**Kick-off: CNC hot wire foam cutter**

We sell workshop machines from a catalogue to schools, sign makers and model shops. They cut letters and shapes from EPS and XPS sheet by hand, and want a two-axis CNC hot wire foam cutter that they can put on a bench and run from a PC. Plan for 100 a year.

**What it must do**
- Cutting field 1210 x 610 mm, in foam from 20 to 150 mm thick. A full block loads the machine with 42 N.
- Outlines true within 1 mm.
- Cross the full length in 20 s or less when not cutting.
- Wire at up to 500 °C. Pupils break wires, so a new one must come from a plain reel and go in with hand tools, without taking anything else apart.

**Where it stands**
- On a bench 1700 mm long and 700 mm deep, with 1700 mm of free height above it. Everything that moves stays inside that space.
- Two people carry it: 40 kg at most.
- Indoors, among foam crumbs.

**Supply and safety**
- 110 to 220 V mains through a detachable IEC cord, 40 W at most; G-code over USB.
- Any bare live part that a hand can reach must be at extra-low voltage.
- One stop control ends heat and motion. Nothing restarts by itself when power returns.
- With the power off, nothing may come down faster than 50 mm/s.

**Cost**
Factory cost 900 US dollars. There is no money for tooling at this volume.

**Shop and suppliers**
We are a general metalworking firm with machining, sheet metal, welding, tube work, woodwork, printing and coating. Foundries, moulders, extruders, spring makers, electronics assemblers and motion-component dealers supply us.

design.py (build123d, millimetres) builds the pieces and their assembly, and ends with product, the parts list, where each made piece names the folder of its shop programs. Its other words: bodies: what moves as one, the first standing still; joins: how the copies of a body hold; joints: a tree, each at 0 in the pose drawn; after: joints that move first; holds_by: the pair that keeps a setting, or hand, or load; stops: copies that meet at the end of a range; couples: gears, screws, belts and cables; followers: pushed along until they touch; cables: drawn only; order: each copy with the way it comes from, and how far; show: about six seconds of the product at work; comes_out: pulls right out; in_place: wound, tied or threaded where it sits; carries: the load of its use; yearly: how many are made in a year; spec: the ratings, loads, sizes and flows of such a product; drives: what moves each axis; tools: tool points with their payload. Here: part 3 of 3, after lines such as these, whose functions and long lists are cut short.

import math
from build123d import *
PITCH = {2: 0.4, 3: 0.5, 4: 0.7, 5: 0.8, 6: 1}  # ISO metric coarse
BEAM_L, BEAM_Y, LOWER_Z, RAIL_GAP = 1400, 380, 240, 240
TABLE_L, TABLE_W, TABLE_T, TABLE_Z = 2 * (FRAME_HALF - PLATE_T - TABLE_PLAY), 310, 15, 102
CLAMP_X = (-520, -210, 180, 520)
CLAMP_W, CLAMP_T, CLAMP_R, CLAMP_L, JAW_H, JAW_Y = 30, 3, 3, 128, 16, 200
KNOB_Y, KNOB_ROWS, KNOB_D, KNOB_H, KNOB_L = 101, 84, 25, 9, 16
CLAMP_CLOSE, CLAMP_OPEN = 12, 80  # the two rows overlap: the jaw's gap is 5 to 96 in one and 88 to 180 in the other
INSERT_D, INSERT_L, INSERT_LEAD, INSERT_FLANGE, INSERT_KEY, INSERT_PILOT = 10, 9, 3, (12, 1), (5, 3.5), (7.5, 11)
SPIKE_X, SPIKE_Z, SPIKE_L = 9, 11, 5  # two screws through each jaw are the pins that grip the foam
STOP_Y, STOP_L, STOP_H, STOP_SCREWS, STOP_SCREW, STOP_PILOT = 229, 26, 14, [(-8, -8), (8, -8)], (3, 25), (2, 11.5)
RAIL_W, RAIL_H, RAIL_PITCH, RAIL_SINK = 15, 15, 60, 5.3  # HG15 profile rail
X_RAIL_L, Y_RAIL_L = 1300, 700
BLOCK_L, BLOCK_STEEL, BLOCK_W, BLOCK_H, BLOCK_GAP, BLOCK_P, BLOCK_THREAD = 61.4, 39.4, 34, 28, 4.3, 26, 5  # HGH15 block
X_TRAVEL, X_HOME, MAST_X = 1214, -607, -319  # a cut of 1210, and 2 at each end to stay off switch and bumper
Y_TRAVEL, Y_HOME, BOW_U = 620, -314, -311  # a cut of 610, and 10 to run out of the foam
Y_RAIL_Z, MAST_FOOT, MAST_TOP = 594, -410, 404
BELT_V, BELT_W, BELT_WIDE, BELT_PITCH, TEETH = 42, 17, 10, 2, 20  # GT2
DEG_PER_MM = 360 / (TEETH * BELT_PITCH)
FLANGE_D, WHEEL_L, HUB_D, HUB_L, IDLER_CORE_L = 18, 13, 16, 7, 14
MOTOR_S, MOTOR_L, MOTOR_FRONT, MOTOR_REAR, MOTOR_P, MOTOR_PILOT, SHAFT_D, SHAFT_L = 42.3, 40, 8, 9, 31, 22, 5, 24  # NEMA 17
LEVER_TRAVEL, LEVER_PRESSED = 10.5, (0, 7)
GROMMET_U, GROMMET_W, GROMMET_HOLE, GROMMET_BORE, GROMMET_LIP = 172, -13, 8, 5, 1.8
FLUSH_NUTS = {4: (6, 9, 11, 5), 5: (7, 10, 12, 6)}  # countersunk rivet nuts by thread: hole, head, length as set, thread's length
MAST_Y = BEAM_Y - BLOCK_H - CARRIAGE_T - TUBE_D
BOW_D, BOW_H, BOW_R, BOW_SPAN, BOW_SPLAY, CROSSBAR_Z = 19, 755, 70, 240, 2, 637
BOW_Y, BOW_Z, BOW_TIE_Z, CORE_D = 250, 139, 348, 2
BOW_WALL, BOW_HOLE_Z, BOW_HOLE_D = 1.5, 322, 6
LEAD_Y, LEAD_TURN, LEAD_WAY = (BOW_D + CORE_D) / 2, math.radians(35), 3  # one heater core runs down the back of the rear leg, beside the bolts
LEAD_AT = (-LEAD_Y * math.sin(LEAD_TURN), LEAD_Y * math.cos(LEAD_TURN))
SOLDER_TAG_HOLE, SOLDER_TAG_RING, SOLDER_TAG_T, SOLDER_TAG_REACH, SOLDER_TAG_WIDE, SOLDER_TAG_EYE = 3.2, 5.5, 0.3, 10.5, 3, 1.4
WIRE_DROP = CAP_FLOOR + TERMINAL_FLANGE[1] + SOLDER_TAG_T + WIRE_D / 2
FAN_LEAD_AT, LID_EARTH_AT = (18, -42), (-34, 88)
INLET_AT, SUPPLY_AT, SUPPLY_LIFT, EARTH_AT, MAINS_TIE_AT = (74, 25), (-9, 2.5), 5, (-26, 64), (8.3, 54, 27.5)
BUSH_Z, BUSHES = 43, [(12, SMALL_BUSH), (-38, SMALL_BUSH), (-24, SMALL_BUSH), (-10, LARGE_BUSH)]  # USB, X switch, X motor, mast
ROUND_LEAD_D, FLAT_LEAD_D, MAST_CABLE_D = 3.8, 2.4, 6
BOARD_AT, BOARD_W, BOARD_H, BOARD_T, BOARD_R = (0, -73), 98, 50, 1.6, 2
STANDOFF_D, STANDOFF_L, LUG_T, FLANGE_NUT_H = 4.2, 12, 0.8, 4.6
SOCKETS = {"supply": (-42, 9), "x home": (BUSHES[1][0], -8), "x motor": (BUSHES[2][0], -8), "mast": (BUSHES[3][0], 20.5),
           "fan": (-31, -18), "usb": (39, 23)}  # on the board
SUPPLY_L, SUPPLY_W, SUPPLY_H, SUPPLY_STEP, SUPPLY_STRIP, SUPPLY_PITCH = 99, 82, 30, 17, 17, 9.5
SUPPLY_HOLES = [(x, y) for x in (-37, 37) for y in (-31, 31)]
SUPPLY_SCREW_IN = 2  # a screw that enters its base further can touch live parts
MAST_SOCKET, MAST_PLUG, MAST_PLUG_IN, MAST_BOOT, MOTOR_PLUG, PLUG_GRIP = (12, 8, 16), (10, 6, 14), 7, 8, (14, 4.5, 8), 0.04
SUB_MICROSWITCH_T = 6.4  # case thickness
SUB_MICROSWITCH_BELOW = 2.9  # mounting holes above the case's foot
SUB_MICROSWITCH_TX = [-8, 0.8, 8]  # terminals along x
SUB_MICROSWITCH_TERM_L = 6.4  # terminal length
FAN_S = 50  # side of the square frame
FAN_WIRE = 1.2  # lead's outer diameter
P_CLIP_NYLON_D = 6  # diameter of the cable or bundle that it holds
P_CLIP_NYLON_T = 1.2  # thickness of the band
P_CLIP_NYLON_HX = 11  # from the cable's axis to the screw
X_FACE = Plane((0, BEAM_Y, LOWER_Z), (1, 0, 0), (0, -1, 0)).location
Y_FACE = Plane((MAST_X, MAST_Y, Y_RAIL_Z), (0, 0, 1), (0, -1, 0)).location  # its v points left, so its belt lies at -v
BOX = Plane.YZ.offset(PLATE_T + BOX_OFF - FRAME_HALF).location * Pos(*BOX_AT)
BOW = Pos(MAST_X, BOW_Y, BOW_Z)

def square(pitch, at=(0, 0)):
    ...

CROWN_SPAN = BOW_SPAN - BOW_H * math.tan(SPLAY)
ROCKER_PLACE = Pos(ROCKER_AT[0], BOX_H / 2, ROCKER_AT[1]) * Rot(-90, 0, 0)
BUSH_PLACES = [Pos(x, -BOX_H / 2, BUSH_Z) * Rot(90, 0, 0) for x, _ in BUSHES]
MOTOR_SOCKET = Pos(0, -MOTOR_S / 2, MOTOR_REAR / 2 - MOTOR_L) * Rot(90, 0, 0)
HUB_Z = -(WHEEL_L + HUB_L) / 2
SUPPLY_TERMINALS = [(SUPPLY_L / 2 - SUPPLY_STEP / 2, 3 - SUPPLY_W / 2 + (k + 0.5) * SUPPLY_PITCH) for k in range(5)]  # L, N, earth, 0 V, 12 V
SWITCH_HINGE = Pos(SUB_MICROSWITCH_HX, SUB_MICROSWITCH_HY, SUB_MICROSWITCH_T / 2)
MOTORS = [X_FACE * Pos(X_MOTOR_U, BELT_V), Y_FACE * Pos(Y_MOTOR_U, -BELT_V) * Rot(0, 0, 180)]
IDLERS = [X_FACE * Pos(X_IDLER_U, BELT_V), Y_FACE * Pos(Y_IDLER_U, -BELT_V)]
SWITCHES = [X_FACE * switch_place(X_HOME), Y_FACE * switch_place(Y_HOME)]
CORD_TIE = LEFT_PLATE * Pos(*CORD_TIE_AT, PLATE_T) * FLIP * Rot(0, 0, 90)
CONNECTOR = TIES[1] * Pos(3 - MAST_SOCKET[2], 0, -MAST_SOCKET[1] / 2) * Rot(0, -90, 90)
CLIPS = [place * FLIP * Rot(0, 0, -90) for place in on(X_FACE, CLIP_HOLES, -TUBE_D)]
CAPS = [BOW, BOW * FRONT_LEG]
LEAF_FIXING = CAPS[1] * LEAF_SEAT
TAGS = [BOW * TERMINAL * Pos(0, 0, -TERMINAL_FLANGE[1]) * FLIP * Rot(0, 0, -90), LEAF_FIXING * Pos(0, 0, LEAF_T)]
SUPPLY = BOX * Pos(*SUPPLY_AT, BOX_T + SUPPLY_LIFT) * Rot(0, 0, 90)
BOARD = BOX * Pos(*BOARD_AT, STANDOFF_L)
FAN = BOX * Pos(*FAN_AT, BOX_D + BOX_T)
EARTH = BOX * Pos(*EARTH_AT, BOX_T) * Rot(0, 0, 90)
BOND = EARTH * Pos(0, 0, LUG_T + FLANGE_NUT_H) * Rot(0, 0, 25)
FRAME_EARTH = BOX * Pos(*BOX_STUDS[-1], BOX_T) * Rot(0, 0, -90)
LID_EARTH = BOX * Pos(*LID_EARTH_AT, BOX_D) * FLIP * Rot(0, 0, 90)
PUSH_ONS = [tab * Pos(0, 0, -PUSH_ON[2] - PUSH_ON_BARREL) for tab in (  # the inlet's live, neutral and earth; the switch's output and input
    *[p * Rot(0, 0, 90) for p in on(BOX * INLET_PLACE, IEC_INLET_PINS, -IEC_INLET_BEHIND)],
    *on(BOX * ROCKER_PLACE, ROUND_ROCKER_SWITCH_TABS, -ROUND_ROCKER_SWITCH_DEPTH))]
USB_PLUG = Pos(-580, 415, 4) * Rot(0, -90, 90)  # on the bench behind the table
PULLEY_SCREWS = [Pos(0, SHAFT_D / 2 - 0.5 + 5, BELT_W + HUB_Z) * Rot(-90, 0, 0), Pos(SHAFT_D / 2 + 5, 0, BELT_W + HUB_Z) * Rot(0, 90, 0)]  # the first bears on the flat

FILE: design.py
# ---------------------------------------------------------------- the product

RIGHT, LEFT, BACK, FRONT, UP, DOWN = [1, 0, 0], [-1, 0, 0], [0, 1, 0], [0, -1, 0], [0, 0, 1], [0, 0, -1]
ORANGE, CAP_ORANGE, GRAPHITE, STEEL = "#d9691e paint", "#f07028 plastic", "#2b2e31 paint", "mild steel S235"


def at(place, x=0, y=0, z=0):
    return [round(c, 3) for c in (place * Pos(x, y, z)).position]


def way(place, x=0, y=0, z=1):
    return [round(c, 4) for c in ((place * Pos(x, y, z)).position - place.position).normalized()]


def copies(name, first, last):
    return [f"{name}-{k}" for k in range(first, last + 1)]


def share(name, count, k):
    """The k-th lot of so many copies."""
    return copies(name, count * (k - 1) + 1, count * k)


def put(names, side=None, travel=40):
    return {"put": [names] if isinstance(names, str) else names, **({"from": side, "travel": travel} if side else {})}


def group(name, steps, side, travel):
    return [{"group": name, "steps": steps}, put("@" + name, side, travel)]


def tapped(d, start, end):
    return {"male": False, "d": d, "pitch": PITCH[d], "from": start, "to": end}


def bought(name, material, finish, grams, **more):
    return {"bought": name, "material": material, "finish": finish, "grams": grams, **more}


MADE = {
    "Left side plate": (STEEL, ORANGE), "Right side plate": (STEEL, ORANGE), "Table bearer": (STEEL, ORANGE),
    "Lower beam": (STEEL, ORANGE), "Upper beam": (STEEL, ORANGE), "X carriage": (STEEL, ORANGE), "Mast": (STEEL, ORANGE),
    "X rail strip": (STEEL, ORANGE), "Y rail strip": (STEEL, ORANGE),
    "Table": ("MDF", "white paint"), "Clamp slide": (STEEL, "black paint"), "Clamp stop": ("PETG", "black plastic"),
    "X motor plate": (STEEL, GRAPHITE), "Y motor plate": (STEEL, GRAPHITE), "Idler plate": (STEEL, GRAPHITE),
    "Idler spacer": ("aluminium 6061-T6", "aluminium"), "Belt post": ("brass C360", "brass"),
    "Bow carriage": ("PETG", "black plastic"), "Leg strip": (STEEL, "zinc steel"),
    "Bow": (STEEL, "white paint"), "Crossbar": (STEEL, "white paint"), "Tip cap": ("PC, flame-retardant", CAP_ORANGE),
    "Wire terminal": ("brass C360", "brass"), "Wire spring": ("phosphor bronze", "bronze"), "Spring cap": ("PC, flame-retardant", CAP_ORANGE),
    "Control box": ("steel DC01", "light grey paint"), "Box lid": ("steel DC01", "black paint"), "Controller board": ("FR4", "green plastic"),
}
BLACK_SCREWS = {  # those of rails, blocks, mast, plates, motors, pulleys, posts and the bow's leg take medium threadlocker, which is no join here
    "Rail screw": "ISO4762 M4x16", "Block screw": "ISO4762 M4x12", "Mast bolt": "ISO4762 M6x30", "Bumper screw": "ISO7380 M4x16",
    "Switch screw": "ISO4762 M2x12", "Motor plate screw": "ISO7380 M5x16", "Motor screw": "ISO7380 M3x6", "Pulley screw": "ISO4026 M3x5",
    "Idler plate screw": "ISO7380 M4x16", "Idler bolt": "ISO4762 M5x35", "Post screw": "ISO4762 M3x16", "Carriage screw": "ISO4762 M4x10",
    "Leg bolt": "ISO4762 M4x35", "Cap screw": "ISO4026 M3x4", "Lid screw": "TAPPING 2.9x6.5", "Fan screw": "ISO7380 M4x20",
}
BRIGHT_PARTS = {
    "Table screw": "WOOD 4x30", "Stop screw": "WOOD 3x25", "Jaw screw": "ISO7380 M3x8", "Idler nut": "ISO10511 M5", "Post washer": "ISO7089 M3",
    "Cap insert": "INSERT M3x4", "Terminal screw": "ISO7380 M3x6", "Terminal washer": "ISO7089 M3",
    "Supply screw": "ISO7380 M3x8", "Standoff": "STANDOFF M3x12", "Inlet screw": "ISO10642 M3x10", "Inlet nut": "ISO10511 M3",
    "Board screw": "ISO7380 M3x6", "Earth stud": "STUD M4x15", "Clip screw": "ISO7380 M4x16", "Idler plate washer": "ISO7089 M4",
}
X_GUIDE, Y_GUIDE = (f"profile rail HGR15 x {length} with ball carriage HGH15CA, 11.4 kN" for length in (X_RAIL_L, Y_RAIL_L))
MOTOR = "stepper motor NEMA 17 x 40 with JST PH socket, 1.8 deg, 1.7 A, 0.42 N m"
IDLER = "idler pulley GT2, 20 teeth, 10 mm belt, bore 5, on ball bearings"
BELT = "timing belt GT2 x 10, polyurethane with steel cords, from the roll"
SWITCH = "subminiature microswitch with lever, 20 x 10, 5 A, solder"
ROCKER = "round rocker switch, hole 20, on-off, 6 A 250 V"
BLOWER = "axial fan 50 x 50 x 10, 12 V, 18 m3/h"
COUPLING = "wire-to-wire connector, 8 poles, keyed and latching, 3 A"
BLOCK_THREADS = [tapped(4, [*p, BLOCK_H], [*p, BLOCK_H - BLOCK_THREAD]) for p in square(BLOCK_P)]
UNITS = {
    "X rail": bought(X_GUIDE, "bearing steel", "ground steel", 1885),
    "X block": bought(X_GUIDE, "bearing steel", "blackened steel", 180, threads=BLOCK_THREADS),
    "Y rail": bought(Y_GUIDE, "bearing steel", "ground steel", 1015),
    "Y block": bought(Y_GUIDE, "bearing steel", "blackened steel", 180, threads=BLOCK_THREADS),
    "Motor front cap": bought(MOTOR, "die-cast aluminium", "aluminium", 30, threads=[tapped(3, [*p, 0], [*p, -4.5]) for p in square(MOTOR_P)]),
    "Motor stator": bought(MOTOR, "laminated steel", "steel", 150),
    "Motor rear cap": bought(MOTOR, "die-cast aluminium", "black paint", 30),
    "Motor rotor": bought(MOTOR, "steel", "ground steel", 70),
    "Motor plug": bought("plug JST PHR-6, keyed, 2 A", "pa66", "white plastic", 0.5),
    "Drive pulley": bought("timing pulley GT2, 20 teeth, 10 mm belt, bore 5", "aluminium 6061", "aluminium", 7,
                           threads=[tapped(3, [x * SHAFT_D / 2, y * SHAFT_D / 2, HUB_Z], [x * HUB_D / 2, y * HUB_D / 2, HUB_Z]) for x, y in ((1, 0), (0, 1))]),
    "Idler wheel": bought(IDLER, "aluminium 6061", "aluminium", 4),
    "Idler bearings": bought(IDLER, "bearing steel", "ground steel", 1.5),
    "X belt": bought(BELT, "polyurethane rubber", "black rubber", 58, flexible=True),
    "Y belt": bought(BELT, "polyurethane rubber", "black rubber", 34, flexible=True),
    "Belt end": bought(BELT, "polyurethane rubber", "black rubber", 1.3, flexible=True),
    "Belt crimp": bought("crimp sleeve for 10 mm timing belt, 27 long", "aluminium", "aluminium", 2),
    "Bumper": bought("rubber bumper 14 x 12 with steel washer, for M4", "rubber", "black rubber", 2),
    "Tube plug": bought("ribbed plug for tube 60 x 30 x 2, short", "polyethylene", "black plastic", 10),
    "Plate washer": bought("washer 5.3 x 13 x 1", "steel", "zinc steel", 0.9),
    "Clamp knob": bought("thumb screw M5 x 16 with knurled nylon head 25", "steel", "white plastic", 7, threads=[{**tapped(5, [0, 0, 0], [0, 0, -KNOB_L]), "male": True}]),
    "Table insert": bought("screw-in insert for wood M5 x 10, flanged", "zinc alloy", "zinc", 1.3, threads=[
        tapped(5, [0, 0, INSERT_FLANGE[1] - INSERT_KEY[1]], [0, 0, -INSERT_L]),
        {"male": True, "d": INSERT_D, "pitch": -INSERT_LEAD, "from": [0, 0, 0], "to": [0, 0, -INSERT_L]}]),
    "Rivet nut": bought("blind rivet nut M6, flat head, sheet 0.5-3, steel", "zinc steel", "zinc steel", 4.28, threads=[tapped(6, [0, 0, -7.5], [0, 0, -14])]),
    **{f"Flush nut M{d}": bought(f"blind rivet nut M{d}, countersunk head, sheet 1.5-3.5, steel", "zinc steel", "zinc steel", grams,
                                 threads=[tapped(d, [0, 0, thread - length], [0, 0, -length])])
       for grams, (d, (*_, length, thread)) in zip((1.3, 1.7), FLUSH_NUTS.items())},
    "Carriage sleeve": bought("compression limiter M4, 4.3 x 6 x 5, knurled steel", "steel", "zinc steel", 0.54),
    "Carriage washer": bought("small washer M4, ISO 7092, 4.3 x 8 x 0.5", "steel", "blackened steel", 0.14),
    "Weld stud": bought("weld stud M4 x 12, ISO 13918 PT, steel 4.8, copper plated", STEEL, "copper plated steel", 1.04,
                        threads=[{**tapped(4, [0, 0, 2], [0, 0, 12]), "male": True}]),
    **{name: bought("serrated flange nut M4, class 8, zinc plated", "steel, class 8", "zinc steel", 1.46, threads=[tapped(4, [0, 0, 0], [0, 0, FLANGE_NUT_H])])
       for name in ("Box nut", "Earth nut", "Fan nut")},
    "Home switch": bought(SWITCH, "pbt", "black plastic", 1.3),
    "Home switch lever": bought(SWITCH, "stainless steel 301", "stainless steel", 0.15),
    "Home switch terminals": bought(SWITCH, "brass", "silver-plated", 0.28),
    "Switch spacer": bought("nylon spacer 2.2 x 4 x 3", "pa6", "black plastic", 0.03),
    "Solder tag": bought("solder tag M3, straight", "brass, tinned", "tinned", 0.105),
    "Cutting wire": bought("nichrome cutting wire 0.2 mm from the reel, 7.5 ohm, 12 V 19 W", "nichrome", "steel", 0.06, flexible=True),
    "Box spacer": bought("aluminium spacer 6.2 x 12 x 3", "aluminium", "aluminium", 0.7),
    "Power supply": bought("enclosed switching power supply 100-240 V to 12 V 5 A, 60 W", "aluminium", "aluminium", 230,
                           threads=[tapped(3, [*p, 0], [*p, SUPPLY_SCREW_IN]) for p in SUPPLY_HOLES]),
    "Supply spacer": bought("aluminium round spacer M3 x 5, plain, outside 6", "aluminium", "aluminium", 0.27),
    "Push-on terminal": bought("fully insulated locking push-on terminal 4.8 x 0.8 with insulation grip, 1.5 mm2", "brass, tinned", "red plastic", 0.8),
    "Earth lug": bought("insulated ring terminal M4, 1.5 mm2", "copper, tinned", "tin", 0.6),
    "Mains inlet": bought("IEC appliance inlet C14, 10 A, with fuse, screwed, 4.8 mm tabs", "pa6", "black plastic", 18),
    "Mains switch": bought(ROCKER, "pa6", "black plastic", 4.1),
    "Mains switch rocker": bought(ROCKER, "pc", "black plastic", 1.6),
    "Round lead bush": bought("strain relief bushing, hole 8 x 7.3, round cord 3.8", "pa6", "black plastic", 0.54),
    "Flat lead bush": bought("strain relief bushing, hole 8 x 7.3, flat cord 5 x 2.6", "pa6", "black plastic", 0.56),
    "Mast cable bush": bought("strain relief bushing, hole 11.1 x 10, round cord 6, panel to 1.6", "pa6", "black plastic", 1.17),
    "Fan frame": bought(BLOWER, "pbt, glass-filled", "black plastic", 13.9),
    "Fan rotor": bought(BLOWER, "pbt, glass-filled, on a steel ring magnet", "dark grey plastic", 9.6),
    "Fan guard": bought("wire finger guard, 50 mm", "steel", "chrome", 8),
    "Cable clip": bought("nylon P-clip 6 mm, 10 wide, M4, black", "pa6", "black plastic", 0.65, flexible=True),
    "Cable tie": bought("black nylon cable tie, 2.5 wide", "pa66", "black plastic", 0.2, flexible=True),
    "Socket tie": bought("black nylon cable tie, 2.5 wide, long", "pa66", "black plastic", 0.2, flexible=True),
    "Bow tie": bought("cable tie 2.5 x 160, nylon, 80 N", "pa66", "white plastic", 0.3, flexible=True),
    "Relief tie": bought("cable tie 2.5 x 100, nylon, 80 N", "pa66", "white plastic", 0.1, flexible=True),  # on the twin lead, against the grommet's back
    "Mains tie": bought("cable tie 2.5 x 100, nylon, 80 N", "pa66", "white plastic", 0.1, flexible=True),  # live and neutral hold each other if a screw lets go
    "Mast socket": bought(COUPLING, "pa66", "black plastic", 2),
    "Mast plug": bought(COUPLING, "pa66", "black plastic", 1.5),
    "USB plug": bought("USB lead 3.8 mm with a moulded A plug", "pvc", "black plastic", 7),  # its mini-B plug is soldered on inside the box
    "Bow grommet": bought("rubber grommet, hole 6, bore 4.2, wall 3", "rubber", "black rubber", 0.3, flexible=True),
    "Mast grommet": bought("rubber grommet, hole 8, bore 5, wall 2", "rubber", "black rubber", 0.5, flexible=True),
    "Lid grommet": bought("rubber grommet for an 8 mm hole, 8 x 5, 1 mm panel", "rubber", "black rubber", 0.48, flexible=True),
}


def axis_steps(k, letter):
    """Bumpers, motor, home switch and idler of an axis."""
    return [
        put(share("Bumper", 2, k), FRONT), put(share("Bumper screw", 2, k), FRONT),
        *group(f"{letter} drive", [
            put([f"Motor {part}-{k}" for part in ("front cap", "stator", "rear cap", "rotor")]),
            put(f"{letter} motor plate-1", FRONT), put(share("Motor screw", 4, k), FRONT), put(f"Drive pulley-{k}", FRONT),
            *[put(name, way(MOTORS[k - 1] * place), 10) for name, place in zip(share("Pulley screw", 2, k), PULLEY_SCREWS)],
            put(f"Motor plug-{k}", way(MOTORS[k - 1] * MOTOR_SOCKET), 15)], FRONT, 80),
        put(share("Plate washer", 2, k), FRONT), put(share("Motor plate screw", 2, k), FRONT),
        put(share("Switch spacer", 2, k), FRONT),
        put([f"Home switch-{k}", f"Home switch lever-{k}", f"Home switch terminals-{k}"], FRONT), put(share("Switch screw", 2, k), FRONT),
        *group(f"{letter} idler", [
            put(f"Idler plate-{k}"), put(f"Idler spacer-{k}", FRONT), put([f"Idler wheel-{k}", f"Idler bearings-{k}"], FRONT),
            put(f"Idler bolt-{k}", FRONT), put(f"Idler nut-{k}", BACK)], FRONT, 50),
        put(share("Idler plate washer", 3, k), FRONT), put(share("Idler plate screw", 3, k), FRONT)]


def belt_steps(k, letter):
    return [{"put": [f"{letter} belt-1"], "in_place": "wound"}, {"put": share("Belt end", 2, k), "in_place": "wound"},
            {"put": share("Belt crimp", 2, k), "along": f"{letter} belt-1"}]


def bow_steps():
    """Carriage, bow, caps and wire. Each heater core is soldered to its tag while the cap is still off the leg."""
    down_leg, off_seat = way(CAPS[1], z=-1), way(LEAF_FIXING)
    return [
        *group("bow carriage", [put("Bow carriage-1"), put(copies("Carriage sleeve", 1, 4), BACK), put(copies("Belt post", 3, 4), BACK),
                                put(copies("Post washer", 1, 2), FRONT), put(copies("Post screw", 3, 4), FRONT)], FRONT, 40),
        put(copies("Carriage washer", 1, 4), FRONT, 50), put(copies("Carriage screw", 1, 4), FRONT, 60), put("Leg strip-1", UP, 60),
        *group("bow", [put("Bow-1"), put("Crossbar-1", DOWN, 660), put("Bow grommet-1", BACK)], UP, 180),
        put(copies("Leg bolt", 1, 2), FRONT, 50),
        *group("rear tip", [put("Tip cap-1"), put("Cap insert-1", LEFT), put("Wire terminal-1", DOWN)], DOWN, 40), put("Cap screw-1", LEFT),
        *group("front tip", [
            put("Spring cap-1"), put("Cap insert-2", LEFT), put("Cap insert-3", off_seat),
            {"put": ["Wire spring-1"], "path": [[0, 2, 0], [round(70 * c, 2) for c in down_leg]]},
            put("Solder tag-2", off_seat), put("Terminal screw-2", off_seat)], down_leg, 80), put("Cap screw-2", LEFT),
        put("Solder tag-1", DOWN), {"put": ["Cutting wire-1"], "in_place": "threaded"}, put("Terminal washer-1", DOWN), put("Terminal screw-1", DOWN),
        {"put": ["Bow tie-1"], "in_place": "tied"}]


def drive_copies(k):
    """What stands still of an axis."""
    once = ("Motor front cap", "Motor stator", "Motor rear cap", "Motor plug", "Idler plate", "Idler spacer", "Idler bearings",
            "Idler bolt", "Idler nut", "Home switch", "Home switch terminals")
    twice = ("Bumper", "Bumper screw", "Switch spacer", "Switch screw", "Flush nut M5", "Plate washer", "Motor plate screw")
    lots = {1: once, 2: twice, 3: ("Idler plate washer", "Idler plate screw"), 4: ("Motor screw",)}
    return [c for count, names in lots.items() for name in names for c in share(name, count, k)]


def anchor_copies(k):
    return [c for name in ("Belt post", "Post screw", "Belt end", "Belt crimp") for c in share(name, 2, k)]


AXES = [(1, "x", "frame"), (2, "y", "mast")]
CLAMPS = list(enumerate(CLAMP_X, 1))
BOX_BUSHES = ["Round lead bush-1", "Flat lead bush-1", "Round lead bush-2", "Mast cable bush-1"]
X_RANGE = [X_HOME - MAST_X, X_HOME + X_TRAVEL - MAST_X]
Y_RANGE = [Y_HOME - BOW_U, Y_HOME + Y_TRAVEL - BOW_U]
CLAMP_RANGE = [JAW_Y + SPIKE_L + STOP_L / 2 - STOP_Y, CLAMP_OPEN]  # from its pins on the stop to the end of its slot

def run(body, bends, *corners):
    """A cable's way: straight between its corners, which are rounded to one radius or each to its own."""
    corners = [Vector(*corner) for corner in corners]
    ways = [(b - a).normalized() for a, b in zip(corners, corners[1:])]
    radii = bends if isinstance(bends, list) else [bends] * len(ways)
    stations = [(corners[0], ways[0])]
    for corner, before, after, r in zip(corners[1:], ways, ways[1:], radii):
        half = math.radians(before.get_angle(after)) / 2
        stations += [(corner - before * r * math.tan(half), before),
                     (corner + (after - before).normalized() * (r / math.cos(half) - r), (before + after).normalized()),
                     (corner + after * r * math.tan(half), after)]
    return [[body, [round(c, 2) for c in point], [round(c, 3) for c in heading]] for point, heading in stations + [(corners[-1], ways[-1])]]


def cable(d, colour, *runs):
    return {"d": d, "finish": f"{colour} rubber", "through": [station for part in runs for station in part]}


def in_box(*corners):
    return [at(BOX, *corner) for corner in corners]


def socket(name, height, dx=0, dy=0):
    """From a socket on the board up to a height above the box's floor."""
    x, y = SOCKETS[name]
    return [at(BOARD, x + dx, y + dy, z) for z in (BOARD_T, height - STANDOFF_L)]


def bush(k, inside, outside, aside=0):
    return [at(BOX * BUSH_PLACES[k], aside, 0, z) for z in (-inside, outside)]


def supply_screw(k, *corners):
    """To a terminal of the supply, by corners (ahead of its screw, above it)."""
    x, y = SUPPLY_TERMINALS[k]
    return [at(SUPPLY, x + ahead, y, SUPPLY_STRIP + 3.5 + above) for ahead, above in corners]


def push_on(k, reach=6.7):
    return [at(PUSH_ONS[k], z=z) for z in (0, -reach)]


def from_lug(lug, level, reach, height):
    """Out of an earth lug's barrel, and up."""
    return [at(lug, 16, 0, level), at(lug, reach, 0, level), at(lug, reach, 0, height)]


def on_mast(*corners):
    return [[MAST_X + x, y, z] for x, y, z in corners]


def behind_connector(x, y, rise):
    """From the back of the mast socket up into the mast's open foot."""
    back = at(CONNECTOR, z=-MAST_SOCKET[2])[2]
    return on_mast((x, y, back), (x, y, back + rise))


def to_switch(k, tab, reach):
    end = -SUB_MICROSWITCH_BELOW - SUB_MICROSWITCH_TERM_L
    return [at(SWITCHES[k], tab, y, SUB_MICROSWITCH_T / 2) for y in (end - reach, end)]


def heater_core(s, bends, *on_bow):
    """One core of the twin lead: up the mast, out of its grommet, and in a free loop to its tie on the rear leg."""
    y, out = MAST_Y - GROMMET_W + s, Y_RAIL_Z + GROMMET_U
    up_mast = on_mast((0, y + 2, 215), (0, y, out), (-24, y, out))
    loop = on_mast((-34, y, out), (-72, y, out), (-120, y + 14, 720), (-140, y + 20, 684))
    leg, tie = BOW_Y + LEAD_Y, BOW_Z + BOW_TIE_Z
    to_leg = on_mast((-148, 322 + s, 585), (-122, 308 + s, 553), (s, leg, tie + 14), (s, leg, tie - 6))
    return cable(CORE_D, "black", run("mast", [20, 20, 12], *behind_connector(14 + s, 312, 11), *up_mast), run("mast", [60, 100], *loop),
                 run("bow", [80, 16, 7, *bends], *to_leg, *on_bow))


CLIP_Y, CLIP_Z = at(CLIPS[0], -P_CLIP_NYLON_HX, 0, P_CLIP_NYLON_D / 2 + P_CLIP_NYLON_T)[1:]
SWITCH_TABS = [(-1, SUB_MICROSWITCH_TX[0]), (1, SUB_MICROSWITCH_TX[2])]  # common and normally closed
LEAD_ENDS = [at(TAGS[0], SOLDER_TAG_REACH, 0, -0.5), at(TAGS[1], SOLDER_TAG_REACH, 0, SOLDER_TAG_T + CORE_D / 2)]

MAINS_WIRES = [cable(2, colour, run("frame", 6.3, *corners)) for colour, corners in (
    ("brown", [*push_on(0), *in_box((2, 81, 7), (-5, 61, 7)), *push_on(4)[::-1]]),  # live
    ("brown", [at(PUSH_ONS[3]), *in_box((-5, MAINS_TIE_AT[1], MAINS_TIE_AT[2] + CORE_D / 2)), *supply_screw(0, (10.5, 2), (0, 0))]),  # switched live
    ("blue", [*push_on(1, 7), *in_box((2, MAINS_TIE_AT[1], MAINS_TIE_AT[2] - CORE_D / 2)), *supply_screw(1, (10.5, 0), (0, 0))]),  # neutral
    ("green", [*push_on(2), *in_box((2, 74, 38)), *from_lug(EARTH, 1.2, 25, 37)[::-1]]),  # the earths of box, supply, frame and lid
    ("green", [*from_lug(EARTH, 3.2, 22.5, 40), *supply_screw(2, (6.5, 13.5), (6.5, 0), (0, 0))]),
    ("green", [*from_lug(BOND, 3.2, 22.5, 18), *from_lug(FRAME_EARTH, 2.2, 23, 23)[::-1]]),
    ("green", [*from_lug(BOND, 1.2, 25, 30), *from_lug(LID_EARTH, 2.2, 50, 16)[::-1]]))]
EARTH_LINK = cable(1.5, "green", run("frame", 4.7, *supply_screw(2, (0, 0), (0, 11)), *supply_screw(3, (2, 11), (2, -1))))
SUPPLY_WIRES = [cable(2, colour, run("frame", 7, *socket("supply", 42 + s / 2, s), *supply_screw(k, (-2, 14.5 + s / 2), (-2, -1))))
                for colour, k, s in (("red", 4, 2), ("black", 3, -2))]
FAN_WIRES = [cable(FAN_WIRE, colour, run(
    "frame", 4.5, *socket("fan", 48, dy=-2 * s), *[at(BOX, FAN_LEAD_AT[0] + s, FAN_LEAD_AT[1], z) for z in (48, 63.5)],
    at(FAN, s, -FAN_S / 2, FAN_WIRE / 2))) for colour, s in (("red", FAN_WIRE / 2), ("black", -FAN_WIRE / 2))]
USB_LEAD = cable(ROUND_LEAD_D, "black", run(
    "frame", [11.5, 11.5, 20, 20, 14, 14, 14, 30, 60, 20, 12, 14, 25],
    *[at(BOARD, SOCKETS["usb"][0], SOCKETS["usb"][1] + y, z - STANDOFF_L) for y, z in ((0, 19.5), (42, 19.5), (42, BUSH_Z), (10, BUSH_Z))],
    *bush(0, 24, 138), at(CORD_TIE, -45, 0, -2.5), at(CORD_TIE, 9, 0, -2.5),
    (-672, 440, 2), (-565, 470, 2), (-525, 615, 2), (-440, 482, 2), (-525, 535, 2), at(USB_PLUG, z=-40), at(USB_PLUG)))
X_MOTOR_LEAD = cable(ROUND_LEAD_D, "black", run(
    "frame", 12.5, *socket("x motor", BUSH_Z), bush(2, 0, 142)[1], (-632, 410, 164), (-632, 410, 205), (-660, 400, 205),
    (-670, 400, 168), (-698, 400, 170), (-714, 392, 196), (-710, 382.5, 238), (-727, 382.5, 268), (-751, 387, 236),
    *[at(MOTORS[0] * MOTOR_SOCKET, z=z) for z in (25, MOTOR_PLUG[2])]))
X_HOME_WIRES = [cable(FLAT_LEAD_D, "black", run(
    "frame", 8, *socket("x home", BUSH_Z, dx=s * FLAT_LEAD_D / 2), bush(1, 0, 134.5 + 1.2 * s, s * FLAT_LEAD_D / 2)[1],
    (-645, 395, 171.5 - 1.2 * s), *to_switch(0, tab, 32 + 1.2 * s))) for s, tab in SWITCH_TABS]
MAST_CABLE = cable(  # along the lower beam, then a free loop that rolls along the bench behind the table
    MAST_CABLE_D, "black",
    run("frame", [21, 19.5, 19.5, 21, 40, 150, 50, 130, 60], *socket("mast", BUSH_Z), bush(3, 0, 146)[1],
        (-616, 432, 160), (-616, 432, CLIP_Z), (-570, CLIP_Y, CLIP_Z), (70, CLIP_Y, CLIP_Z), (155, 420, 172), (142, 420, 108), (82, 420, 3), (30, 420, 3)),
    run("mast", [30, 25, 25], *on_mast((75, 395, 3), (58, 345, 3), (52, 328, 94)),
        *[at(CONNECTOR, z=z) for z in (45, MAST_PLUG[2] + MAST_BOOT - MAST_PLUG_IN)]))
Y_MOTOR_LEAD = cable(3, "black", run(
    "mast", 10.5, *behind_connector(10, 312, 21), *on_mast((-10, 328, 202), (-10, 328, 172), (-6, 342.5, 154)),
    at(MOTORS[1] * MOTOR_SOCKET, z=MOTOR_PLUG[2])))
Y_HOME_WIRES = [cable(1.2, "black", run(
    "mast", 4.2, *behind_connector(15 + s, 313, 9),
    *on_mast((20 + s, 322, 190), (20 + s, 322, 179 + s), (36 - s, 322, 179 + s), (36 - s, 314 - s, 223)),
    at(SWITCHES[1], tab, -14.3, 16 - s), *to_switch(1, tab, 5))) for s, tab in SWITCH_TABS]
HEATER_WIRES = [  # one goes down the back of the rear leg, the other in at its grommet and round inside the bow
    heater_core(-1, [7, 7, 7], at(BOW, -3.6, 10, BOW_HOLE_Z + 14), at(BOW, *LEAD_AT, BOW_HOLE_Z + 8), at(BOW, *LEAD_AT, -5), LEAD_ENDS[0]),
    heater_core(1, [7, 6.5, 7, BOW_R, BOW_R], *[at(BOW, 1, y, BOW_HOLE_Z + z) for y, z in ((LEAD_Y + 8, 10), (LEAD_Y + 8, 0), (-3, 0))],
                at(BOW, 0, 0, BOW_H), at(BOW, 0, -CROWN_SPAN, BOW_H), LEAD_ENDS[1])]

product = {
    "name": "CNC hot wire foam cutter 1210 x 610",
    "yearly": 100,
    "pieces": {
        **{name: {"folder": name.lower().replace(" ", "_"), "material": material, "finish": finish} for name, (material, finish) in MADE.items()},
        **{name: {"bought": size, "finish": "blackened steel"} for name, size in BLACK_SCREWS.items()},
        **{name: {"bought": size} for name, size in BRIGHT_PARTS.items()},
        **UNITS},
    "bodies": {
        "frame": [],
        "mast": ["Mast-1", "X carriage-1", "X block-1", "X block-2", "Y rail-1", "Y rail strip-1", "Y motor plate-1", "Y belt-1", "Tube plug-7", "Mast grommet-1",
                 "Socket tie-1", "Mast socket-1", "Mast plug-1", *copies("Block screw", 1, 8), *copies("Rivet nut", 1, 4), *copies("Mast bolt", 1, 4),
                 "Relief tie-1", *copies("Flush nut M4", 9, 13), *copies("Rail screw", 45, 56), *drive_copies(2), *anchor_copies(1)],
        "bow": ["Bow-1", "Crossbar-1", "Bow grommet-1", "Bow tie-1", "Y block-1", "Bow carriage-1", "Leg strip-1", *anchor_copies(2),
                "Tip cap-1", "Spring cap-1", "Wire terminal-1", "Terminal washer-1", "Wire spring-1", "Cutting wire-1", *copies("Cap insert", 1, 3),
                *[c for name in ("Carriage sleeve", "Carriage washer", "Carriage screw") for c in copies(name, 1, 4)],
                *[c for name in ("Leg bolt", "Post washer", "Cap screw", "Solder tag", "Terminal screw") for c in copies(name, 1, 2)]],
        **{f"{a} rotor": [f"Motor rotor-{k}", f"Drive pulley-{k}", *share("Pulley screw", 2, k)] for k, a, _ in AXES},
        **{f"{a} idler": [f"Idler wheel-{k}"] for k, a, _ in AXES},
        **{f"{a} lever": [f"Home switch lever-{k}"] for k, a, _ in AXES},
        **{f"clamp {k}": [f"Clamp slide-{k}", *share("Jaw screw", 2, k)] for k, _ in CLAMPS},
        **{f"knob {k}": [f"Clamp knob-{k}"] for k, _ in CLAMPS},
        "rocker": ["Mains switch rocker-1"], "fan": ["Fan rotor-1"]},
    "joins": [
        *[[f"{bar}-1", f"{side} side plate-1", "weld"] for bar in ("Table bearer", "Lower beam", "Upper beam") for side in ("Left", "Right")],  # MIG fillets
        ["Crossbar-1", "Bow-1", "weld"],  # TIG, dressed
        ["X rail strip-1", "Lower beam-1", "weld"], ["X rail strip-2", "Upper beam-1", "weld"], ["Y rail strip-1", "Mast-1", "weld"],  # plugs, ground flush
        *[[f"Tube plug-{k}", f"{bar}-1", "press"] for k, bar in enumerate(["Table bearer", "Lower beam", "Upper beam"] * 2 + ["Mast"], 1)],  # ribs drawn squeezed
        *[[stud, "Left side plate-1", "weld"] for stud in copies("Weld stud", 1, 5)],  # by capacitor discharge, through a template
        *[[nut, "Lower beam-1", "crimp"] for nut in copies("Flush nut M4", 1, 8) + copies("Flush nut M5", 1, 2)],
        *[[nut, "Mast-1", "crimp"] for nut in copies("Flush nut M4", 9, 13) + copies("Flush nut M5", 3, 4) + copies("Rivet nut", 1, 4)],
        *[[f"Belt end-{k}", f"Belt post-{k}", "tie"] for k in range(1, 5)],
        *[[f"Belt crimp-{k}", f"Belt end-{k}", "crimp"] for k in range(1, 5)],
        *[[f"Motor plug-{k}", f"Motor rear cap-{k}", "press"] for k in (1, 2)],  # plugged in, with a friction lock
        *[[f"Cap insert-{k}", f"{cap} cap-1", "press"] for k, cap in enumerate(("Tip", "Spring", "Spring"), 1)],  # knurled, and melted in
        *[[sleeve, "Bow carriage-1", "press"] for sleeve in copies("Carriage sleeve", 1, 4)],
        ["Wire terminal-1", "Tip cap-1", "press"], ["Cutting wire-1", "Wire spring-1", "linked"],
        *[[f"Push-on terminal-{k}", f"Mains {unit}-1", "press"] for k, unit in enumerate(["inlet"] * 3 + ["switch"] * 2, 1)],  # latched on their tabs
        *[[part, "Control box-1", "press"] for part in ["Earth stud-1", *copies("Standoff", 1, 4)]], ["Earth stud-2", "Box lid-1", "press"],  # clinched
        *[[part, "Control box-1", "snap"] for part in ["Mains switch-1", *BOX_BUSHES]],
        ["Mast grommet-1", "Mast-1", "snap"], ["Bow grommet-1", "Bow-1", "snap"], ["Lid grommet-1", "Box lid-1", "snap"],
        ["Mast plug-1", "Mast socket-1", "press"],  # latched
        ["Socket tie-1", "Mast socket-1", "tie"], ["Socket tie-1", "Y motor plate-1", "tie"],
        ["Cable tie-1", "X motor plate-1", "tie"], ["Cable tie-2", "Left side plate-1", "tie"], ["Bow tie-1", "Bow-1", "tie"]],
    "joints": [
        {"name": "x", "type": "slide", "on": "frame", "moves": "mast", "at": at(X_FACE, MAST_X, 0, RAIL_H / 2), "axis": RIGHT, "range": X_RANGE},
        {"name": "y", "type": "slide", "on": "mast", "moves": "bow", "at": at(Y_FACE, BOW_U, 0, RAIL_H / 2), "axis": UP, "range": Y_RANGE},
        *[{"name": f"{a} motor", "type": "hinge", "on": base, "moves": f"{a} rotor", "at": at(MOTORS[k - 1]), "axis": FRONT} for k, a, base in AXES],
        *[{"name": f"{a} idler", "type": "hinge", "on": base, "moves": f"{a} idler", "at": at(IDLERS[k - 1], z=BELT_W), "axis": FRONT} for k, a, base in AXES],
        *[{"name": f"{a} home", "type": "hinge", "on": base, "moves": f"{a} lever", "at": at(SWITCHES[k - 1] * SWITCH_HINGE),
           "axis": way(SWITCHES[k - 1], z=-1), "range": [-LEVER_PRESSED[k - 1], LEVER_TRAVEL - LEVER_PRESSED[k - 1]]} for k, a, base in AXES],
        *[{"name": f"knob {k}", "type": "screw", "on": "frame", "moves": f"knob {k}", "at": [x, KNOB_Y, TABLE_Z], "axis": UP, "pitch": PITCH[5],
           "range": [0, 10 * 360], "comes_out": True} for k, x in CLAMPS],
        # A loosened slide also swivels about its knob, and opens 84 more with the knob in the front row
        *[{"name": f"clamp {k}", "type": "slide", "on": "frame", "moves": f"clamp {k}", "at": [x, KNOB_Y, TABLE_Z], "axis": FRONT,
           "range": CLAMP_RANGE, "after": {f"knob {k}": 360}, "holds_by": [f"Clamp knob-{k}", f"Clamp slide-{k}"]} for k, x in CLAMPS],
        {"name": "mains switch", "type": "hinge", "on": "frame", "moves": "rocker", "at": at(BOX * ROCKER_PLACE), "axis": way(BOX * ROCKER_PLACE, -1, 0, 0), "range": [0, 20]},
        {"name": "fan", "type": "hinge", "on": "frame", "moves": "fan", "at": at(FAN), "axis": RIGHT}],
    "stops": [{"joint": a, "at": end, "between": [f"{a.upper()} block-1", bumper]}
              for (k, a, _), ends in zip(AXES, (X_RANGE, Y_RANGE)) for end, bumper in zip(ends, share("Bumper", 2, k))],
    "couples": [
        {"follows": "x motor", "drive": "x", "ratio": DEG_PER_MM, "between": ["Drive pulley-1", "Belt crimp-1"], "belt": "X belt-1"},
        {"follows": "y motor", "drive": "y", "ratio": -DEG_PER_MM, "between": ["Drive pulley-2", "Belt crimp-3"], "belt": "Y belt-1"},
        *[{"follows": f"{a} idler", "drive": f"{a} motor", "between": [f"Idler wheel-{k}", f"Drive pulley-{k}"], "belt": f"{a.upper()} belt-1"} for k, a, _ in AXES]],
    "followers": [{"joint": f"{a} home", "between": [f"Home switch lever-{k}", f"{a.upper()} block-1"], "toward": -1} for k, a, _ in AXES],
    # Microstepped, the motor gives 0.30 N m at 1.7 A and 0.21 at the 1.2 A that is set; the pitch radius is 6.37. 5000 mm/min rapid.
    "drives": [{"joint": a, "by": [f"Motor stator-{k}", f"Motor rotor-{k}"], "rated": 33, "peak": 46, "speed": 83, "brake": False} for k, a, _ in AXES],
    "tools": [{"on": "Cutting wire-1", "at": at(BOW, 0, -BOW_SPAN / 2, -WIRE_DROP), "payload_kg": 0.1}],  # it carries nothing; this is its drag in the foam
    # Mains, 110 to 220 V, 0.7 A: C14 inlet with its T2A fuse - mains switch - power supply. The switch is the stop: it cuts motors, wire and fan.
    #   Below 10 V on the 12 V rail, Q4 holds the Nano in reset, USB or not, so the job ends with the stop. When the power is back,
    #   Grbl starts locked in alarm ($22=1), with the heat off, and takes no move until it is homed.
    # Earth: inlet - stud in the box, under a nut of its own; from there a wire each to the supply, the frame's stud and the lid's stud.
    #   A link on the supply's terminals earths 0 V, so the bare wire and the USB lead are PELV.
    # 12 V, 5 A, of which 2.6 are drawn: power supply - socket J1 and 3 A fuse F1 on the controller; suppressor D3 takes what the motors give back.
    # 5 V, 0.08 A: the Nano's regulator, or USB. Diode D4 before the regulator keeps USB off the 12 V rail.
    # X motor, 1.2 A: driver A2 (A4988 with heat sink, 2 A), socket J2, four-core lead.
    # Y motor, 1.2 A: driver A3 (likewise), relay K1, socket J3 pins 1 to 4, mast cable (8 x 0.25 mm2), mast socket, motor lead.
    #   K1 follows ENABLE, which stays on between moves ($1=255). At a reset, an alarm or a loss of power it takes the coils off the driver
    #   and shorts them, and the bow sinks onto its bumper at about 30 mm/s. A3 comes on after K1 has closed, and goes off before it opens.
    # Cutting wire, 12 V 1.6 A, 500 C at 62 % duty: MOSFET Q1, PWM from D11, J3 pins 5 and 6, mast cable, twin lead to the tags on post and leaf.
    #   Jobs heat it by M4 with $32=1, so it goes cold whenever the axes stand: at the job's end, or if USB is lost. It warms on the way into the foam.
    # Y home switch, normally closed: input D10, J3 pins 7 and 8, mast cable. X home switch: input D9, socket J4, twin lead.
    #   An open input counts as tripped ($5=1), so the unused Z input D12 is tied to 0 V. Grbl is built to home X and Y only, and backs 8 off the levers ($27=8).
    # Fan, 12 V 0.1 A: socket J5, twin lead through the lid. The drives are open loop: no holding brake, no encoder.
    # No two sockets on the board are alike: J1 is a JST VH; J5, J4, J2 and J3 are JST XH with 2, 3, 4 and 8 poles.
    # Not drawn: the detachable mains cord, 70 of spare lead in the bow's front leg, and the fork terminals and
    #   board plugs that the leads get once they are threaded
    # The two free loops hang and roll as the axes move; their points are given on frame, mast and bow
    "cables": [*MAINS_WIRES, EARTH_LINK, *SUPPLY_WIRES, *FAN_WIRES, USB_LEAD, X_MOTOR_LEAD, *X_HOME_WIRES, MAST_CABLE, Y_MOTOR_LEAD, *Y_HOME_WIRES, *HEATER_WIRES],
    "order": [
        put("Left side plate-1"), put(copies("Weld stud", 1, 5), RIGHT),
        put("Table bearer-1", RIGHT), put("Right side plate-1", RIGHT),
        *group("lower beam", [put("Lower beam-1"), put("X rail strip-1", LEFT, BEAM_L)], FRONT, 40),
        *group("upper beam", [put("Upper beam-1"), put("X rail strip-2", LEFT, BEAM_L)], FRONT, 40),
        put(copies("Flush nut M4", 1, 5) + copies("Flush nut M5", 1, 2), FRONT), put(copies("Flush nut M4", 6, 8), BACK),  # after the frame's coat
        put(copies("Box spacer", 1, 5), RIGHT),
        *group("control box", [
            put("Control box-1"), put(["Earth stud-1", *copies("Standoff", 1, 4)], LEFT),
            put("Mains inlet-1", BACK), put(copies("Inlet screw", 1, 2), BACK), put(copies("Inlet nut", 1, 2), FRONT, 10),
            put(["Mains switch-1", "Mains switch rocker-1"], UP),
            *[{"put": [f"Push-on terminal-{k}"], "path": [[10 * c for c in way(PUSH_ONS[k - 1], z=-1)], [60, 0, 0]]} for k in (1, 2, 3, 5, 4)],
            put("Earth lug-1", RIGHT, 60), put("Earth nut-1", RIGHT, 60),
            put(copies("Supply spacer", 1, 4), RIGHT, 60), put("Power supply-1", RIGHT, 70), put(copies("Supply screw", 1, 4), LEFT),
            {"put": ["Mains tie-1"], "in_place": "tied"}], RIGHT, 80),
        put(copies("Box nut", 1, 4), RIGHT, 70), put(copies("Earth lug", 2, 3), RIGHT, 60), put(copies("Earth nut", 2, 3), RIGHT, 60),
        put("Controller board-1", RIGHT, 60), put(copies("Board screw", 1, 4), RIGHT, 60), put(BOX_BUSHES, DOWN),
        *group("lid", [put("Box lid-1"), put(["Earth stud-2", "Lid grommet-1"], RIGHT), put("Earth lug-4", LEFT), put("Earth nut-4", LEFT),
                       put(["Fan frame-1", "Fan rotor-1"], RIGHT), put("Fan guard-1", RIGHT),
                       put(copies("Fan screw", 1, 4), RIGHT), put(copies("Fan nut", 1, 4), LEFT)], RIGHT, 40),
        put(copies("Lid screw", 1, 2), FRONT, 50), put(copies("Lid screw", 3, 4), BACK),
        put(copies("Cable clip", 1, 3), BACK), put(copies("Clip screw", 1, 3), BACK),
        *group("table", [put("Table-1"), put(copies("Table insert", 1, 8), DOWN), put(copies("Clamp stop", 1, 4), UP), put(copies("Stop screw", 1, 8), UP)], UP, 40),
        put(copies("Table screw", 1, 2), LEFT), put(copies("Table screw", 3, 4), RIGHT),
        *[step for k, _ in CLAMPS for step in group(f"clamp {k}", [put(f"Clamp slide-{k}"), put(share("Jaw screw", 2, k), FRONT)], UP, 40)],
        put(copies("Clamp knob", 1, 4), UP),
        put(copies("X rail", 1, 2), FRONT), put(copies("Rail screw", 1, 44), FRONT),
        put(copies("Tube plug", 1, 3), LEFT), put(copies("Tube plug", 4, 6), RIGHT), put(copies("X block", 1, 2), LEFT, 440), *axis_steps(1, "X"),
        *group("x carriage", [put("X carriage-1"), put(copies("Belt post", 1, 2), BACK), put(copies("Post screw", 1, 2), FRONT)], FRONT, 40),
        put(copies("Block screw", 1, 8), FRONT), *belt_steps(1, "X"),
        *group("mast", [
            put("Mast-1"), put("Y rail strip-1", DOWN, MAST_TOP - MAST_FOOT),
            put(copies("Rivet nut", 1, 4), BACK), put(copies("Flush nut M4", 9, 13) + copies("Flush nut M5", 3, 4), FRONT),
            put("Mast grommet-1", LEFT), put("Relief tie-1", DOWN, MAST_TOP - MAST_FOOT),
            put("Y rail-1", FRONT), put(copies("Rail screw", 45, 56), FRONT), put("Tube plug-7", UP), put("Y block-1", DOWN, 150), *axis_steps(2, "Y"),
            put(["Mast socket-1", "Mast plug-1"], DOWN, 70), {"put": ["Socket tie-1"], "in_place": "tied"}, *bow_steps()], FRONT, 60),
        put(copies("Mast bolt", 1, 4), BACK, 70), *belt_steps(2, "Y"),
        put("USB plug-1", UP), {"put": copies("Cable tie", 1, 2), "in_place": "tied"}],
    "show": [{"move": {"x": x, "y": y}, "seconds": seconds} for x, y, seconds in (
        (X_RANGE[0], Y_RANGE[0], 0.5), (-100, 40, 0.4), (-100, 600, 0.7), (100, 600, 0.3), (350, 330, 0.5), (600, 600, 0.5), (800, 600, 0.3),
        (800, 40, 0.7), (620, 40, 0.3), (620, 360, 0.4), (350, 80, 0.5), (80, 360, 0.5), (80, 40, 0.4), (-100, 40, 0.3), (0, 0, 0.3))],
    "carries": [{"on": ["Table-1"], "newtons": 42}],  # a full block of XPS
    "spec": {"size": [1500, 520, 1020], "grams": 35000, "volts": 220, "watts": 40, "hot": {"Cutting wire-1": 500},
             "mates": [["X motor plate-1", "holes 31"], ["Y motor plate-1", "holes 31"]]},
}
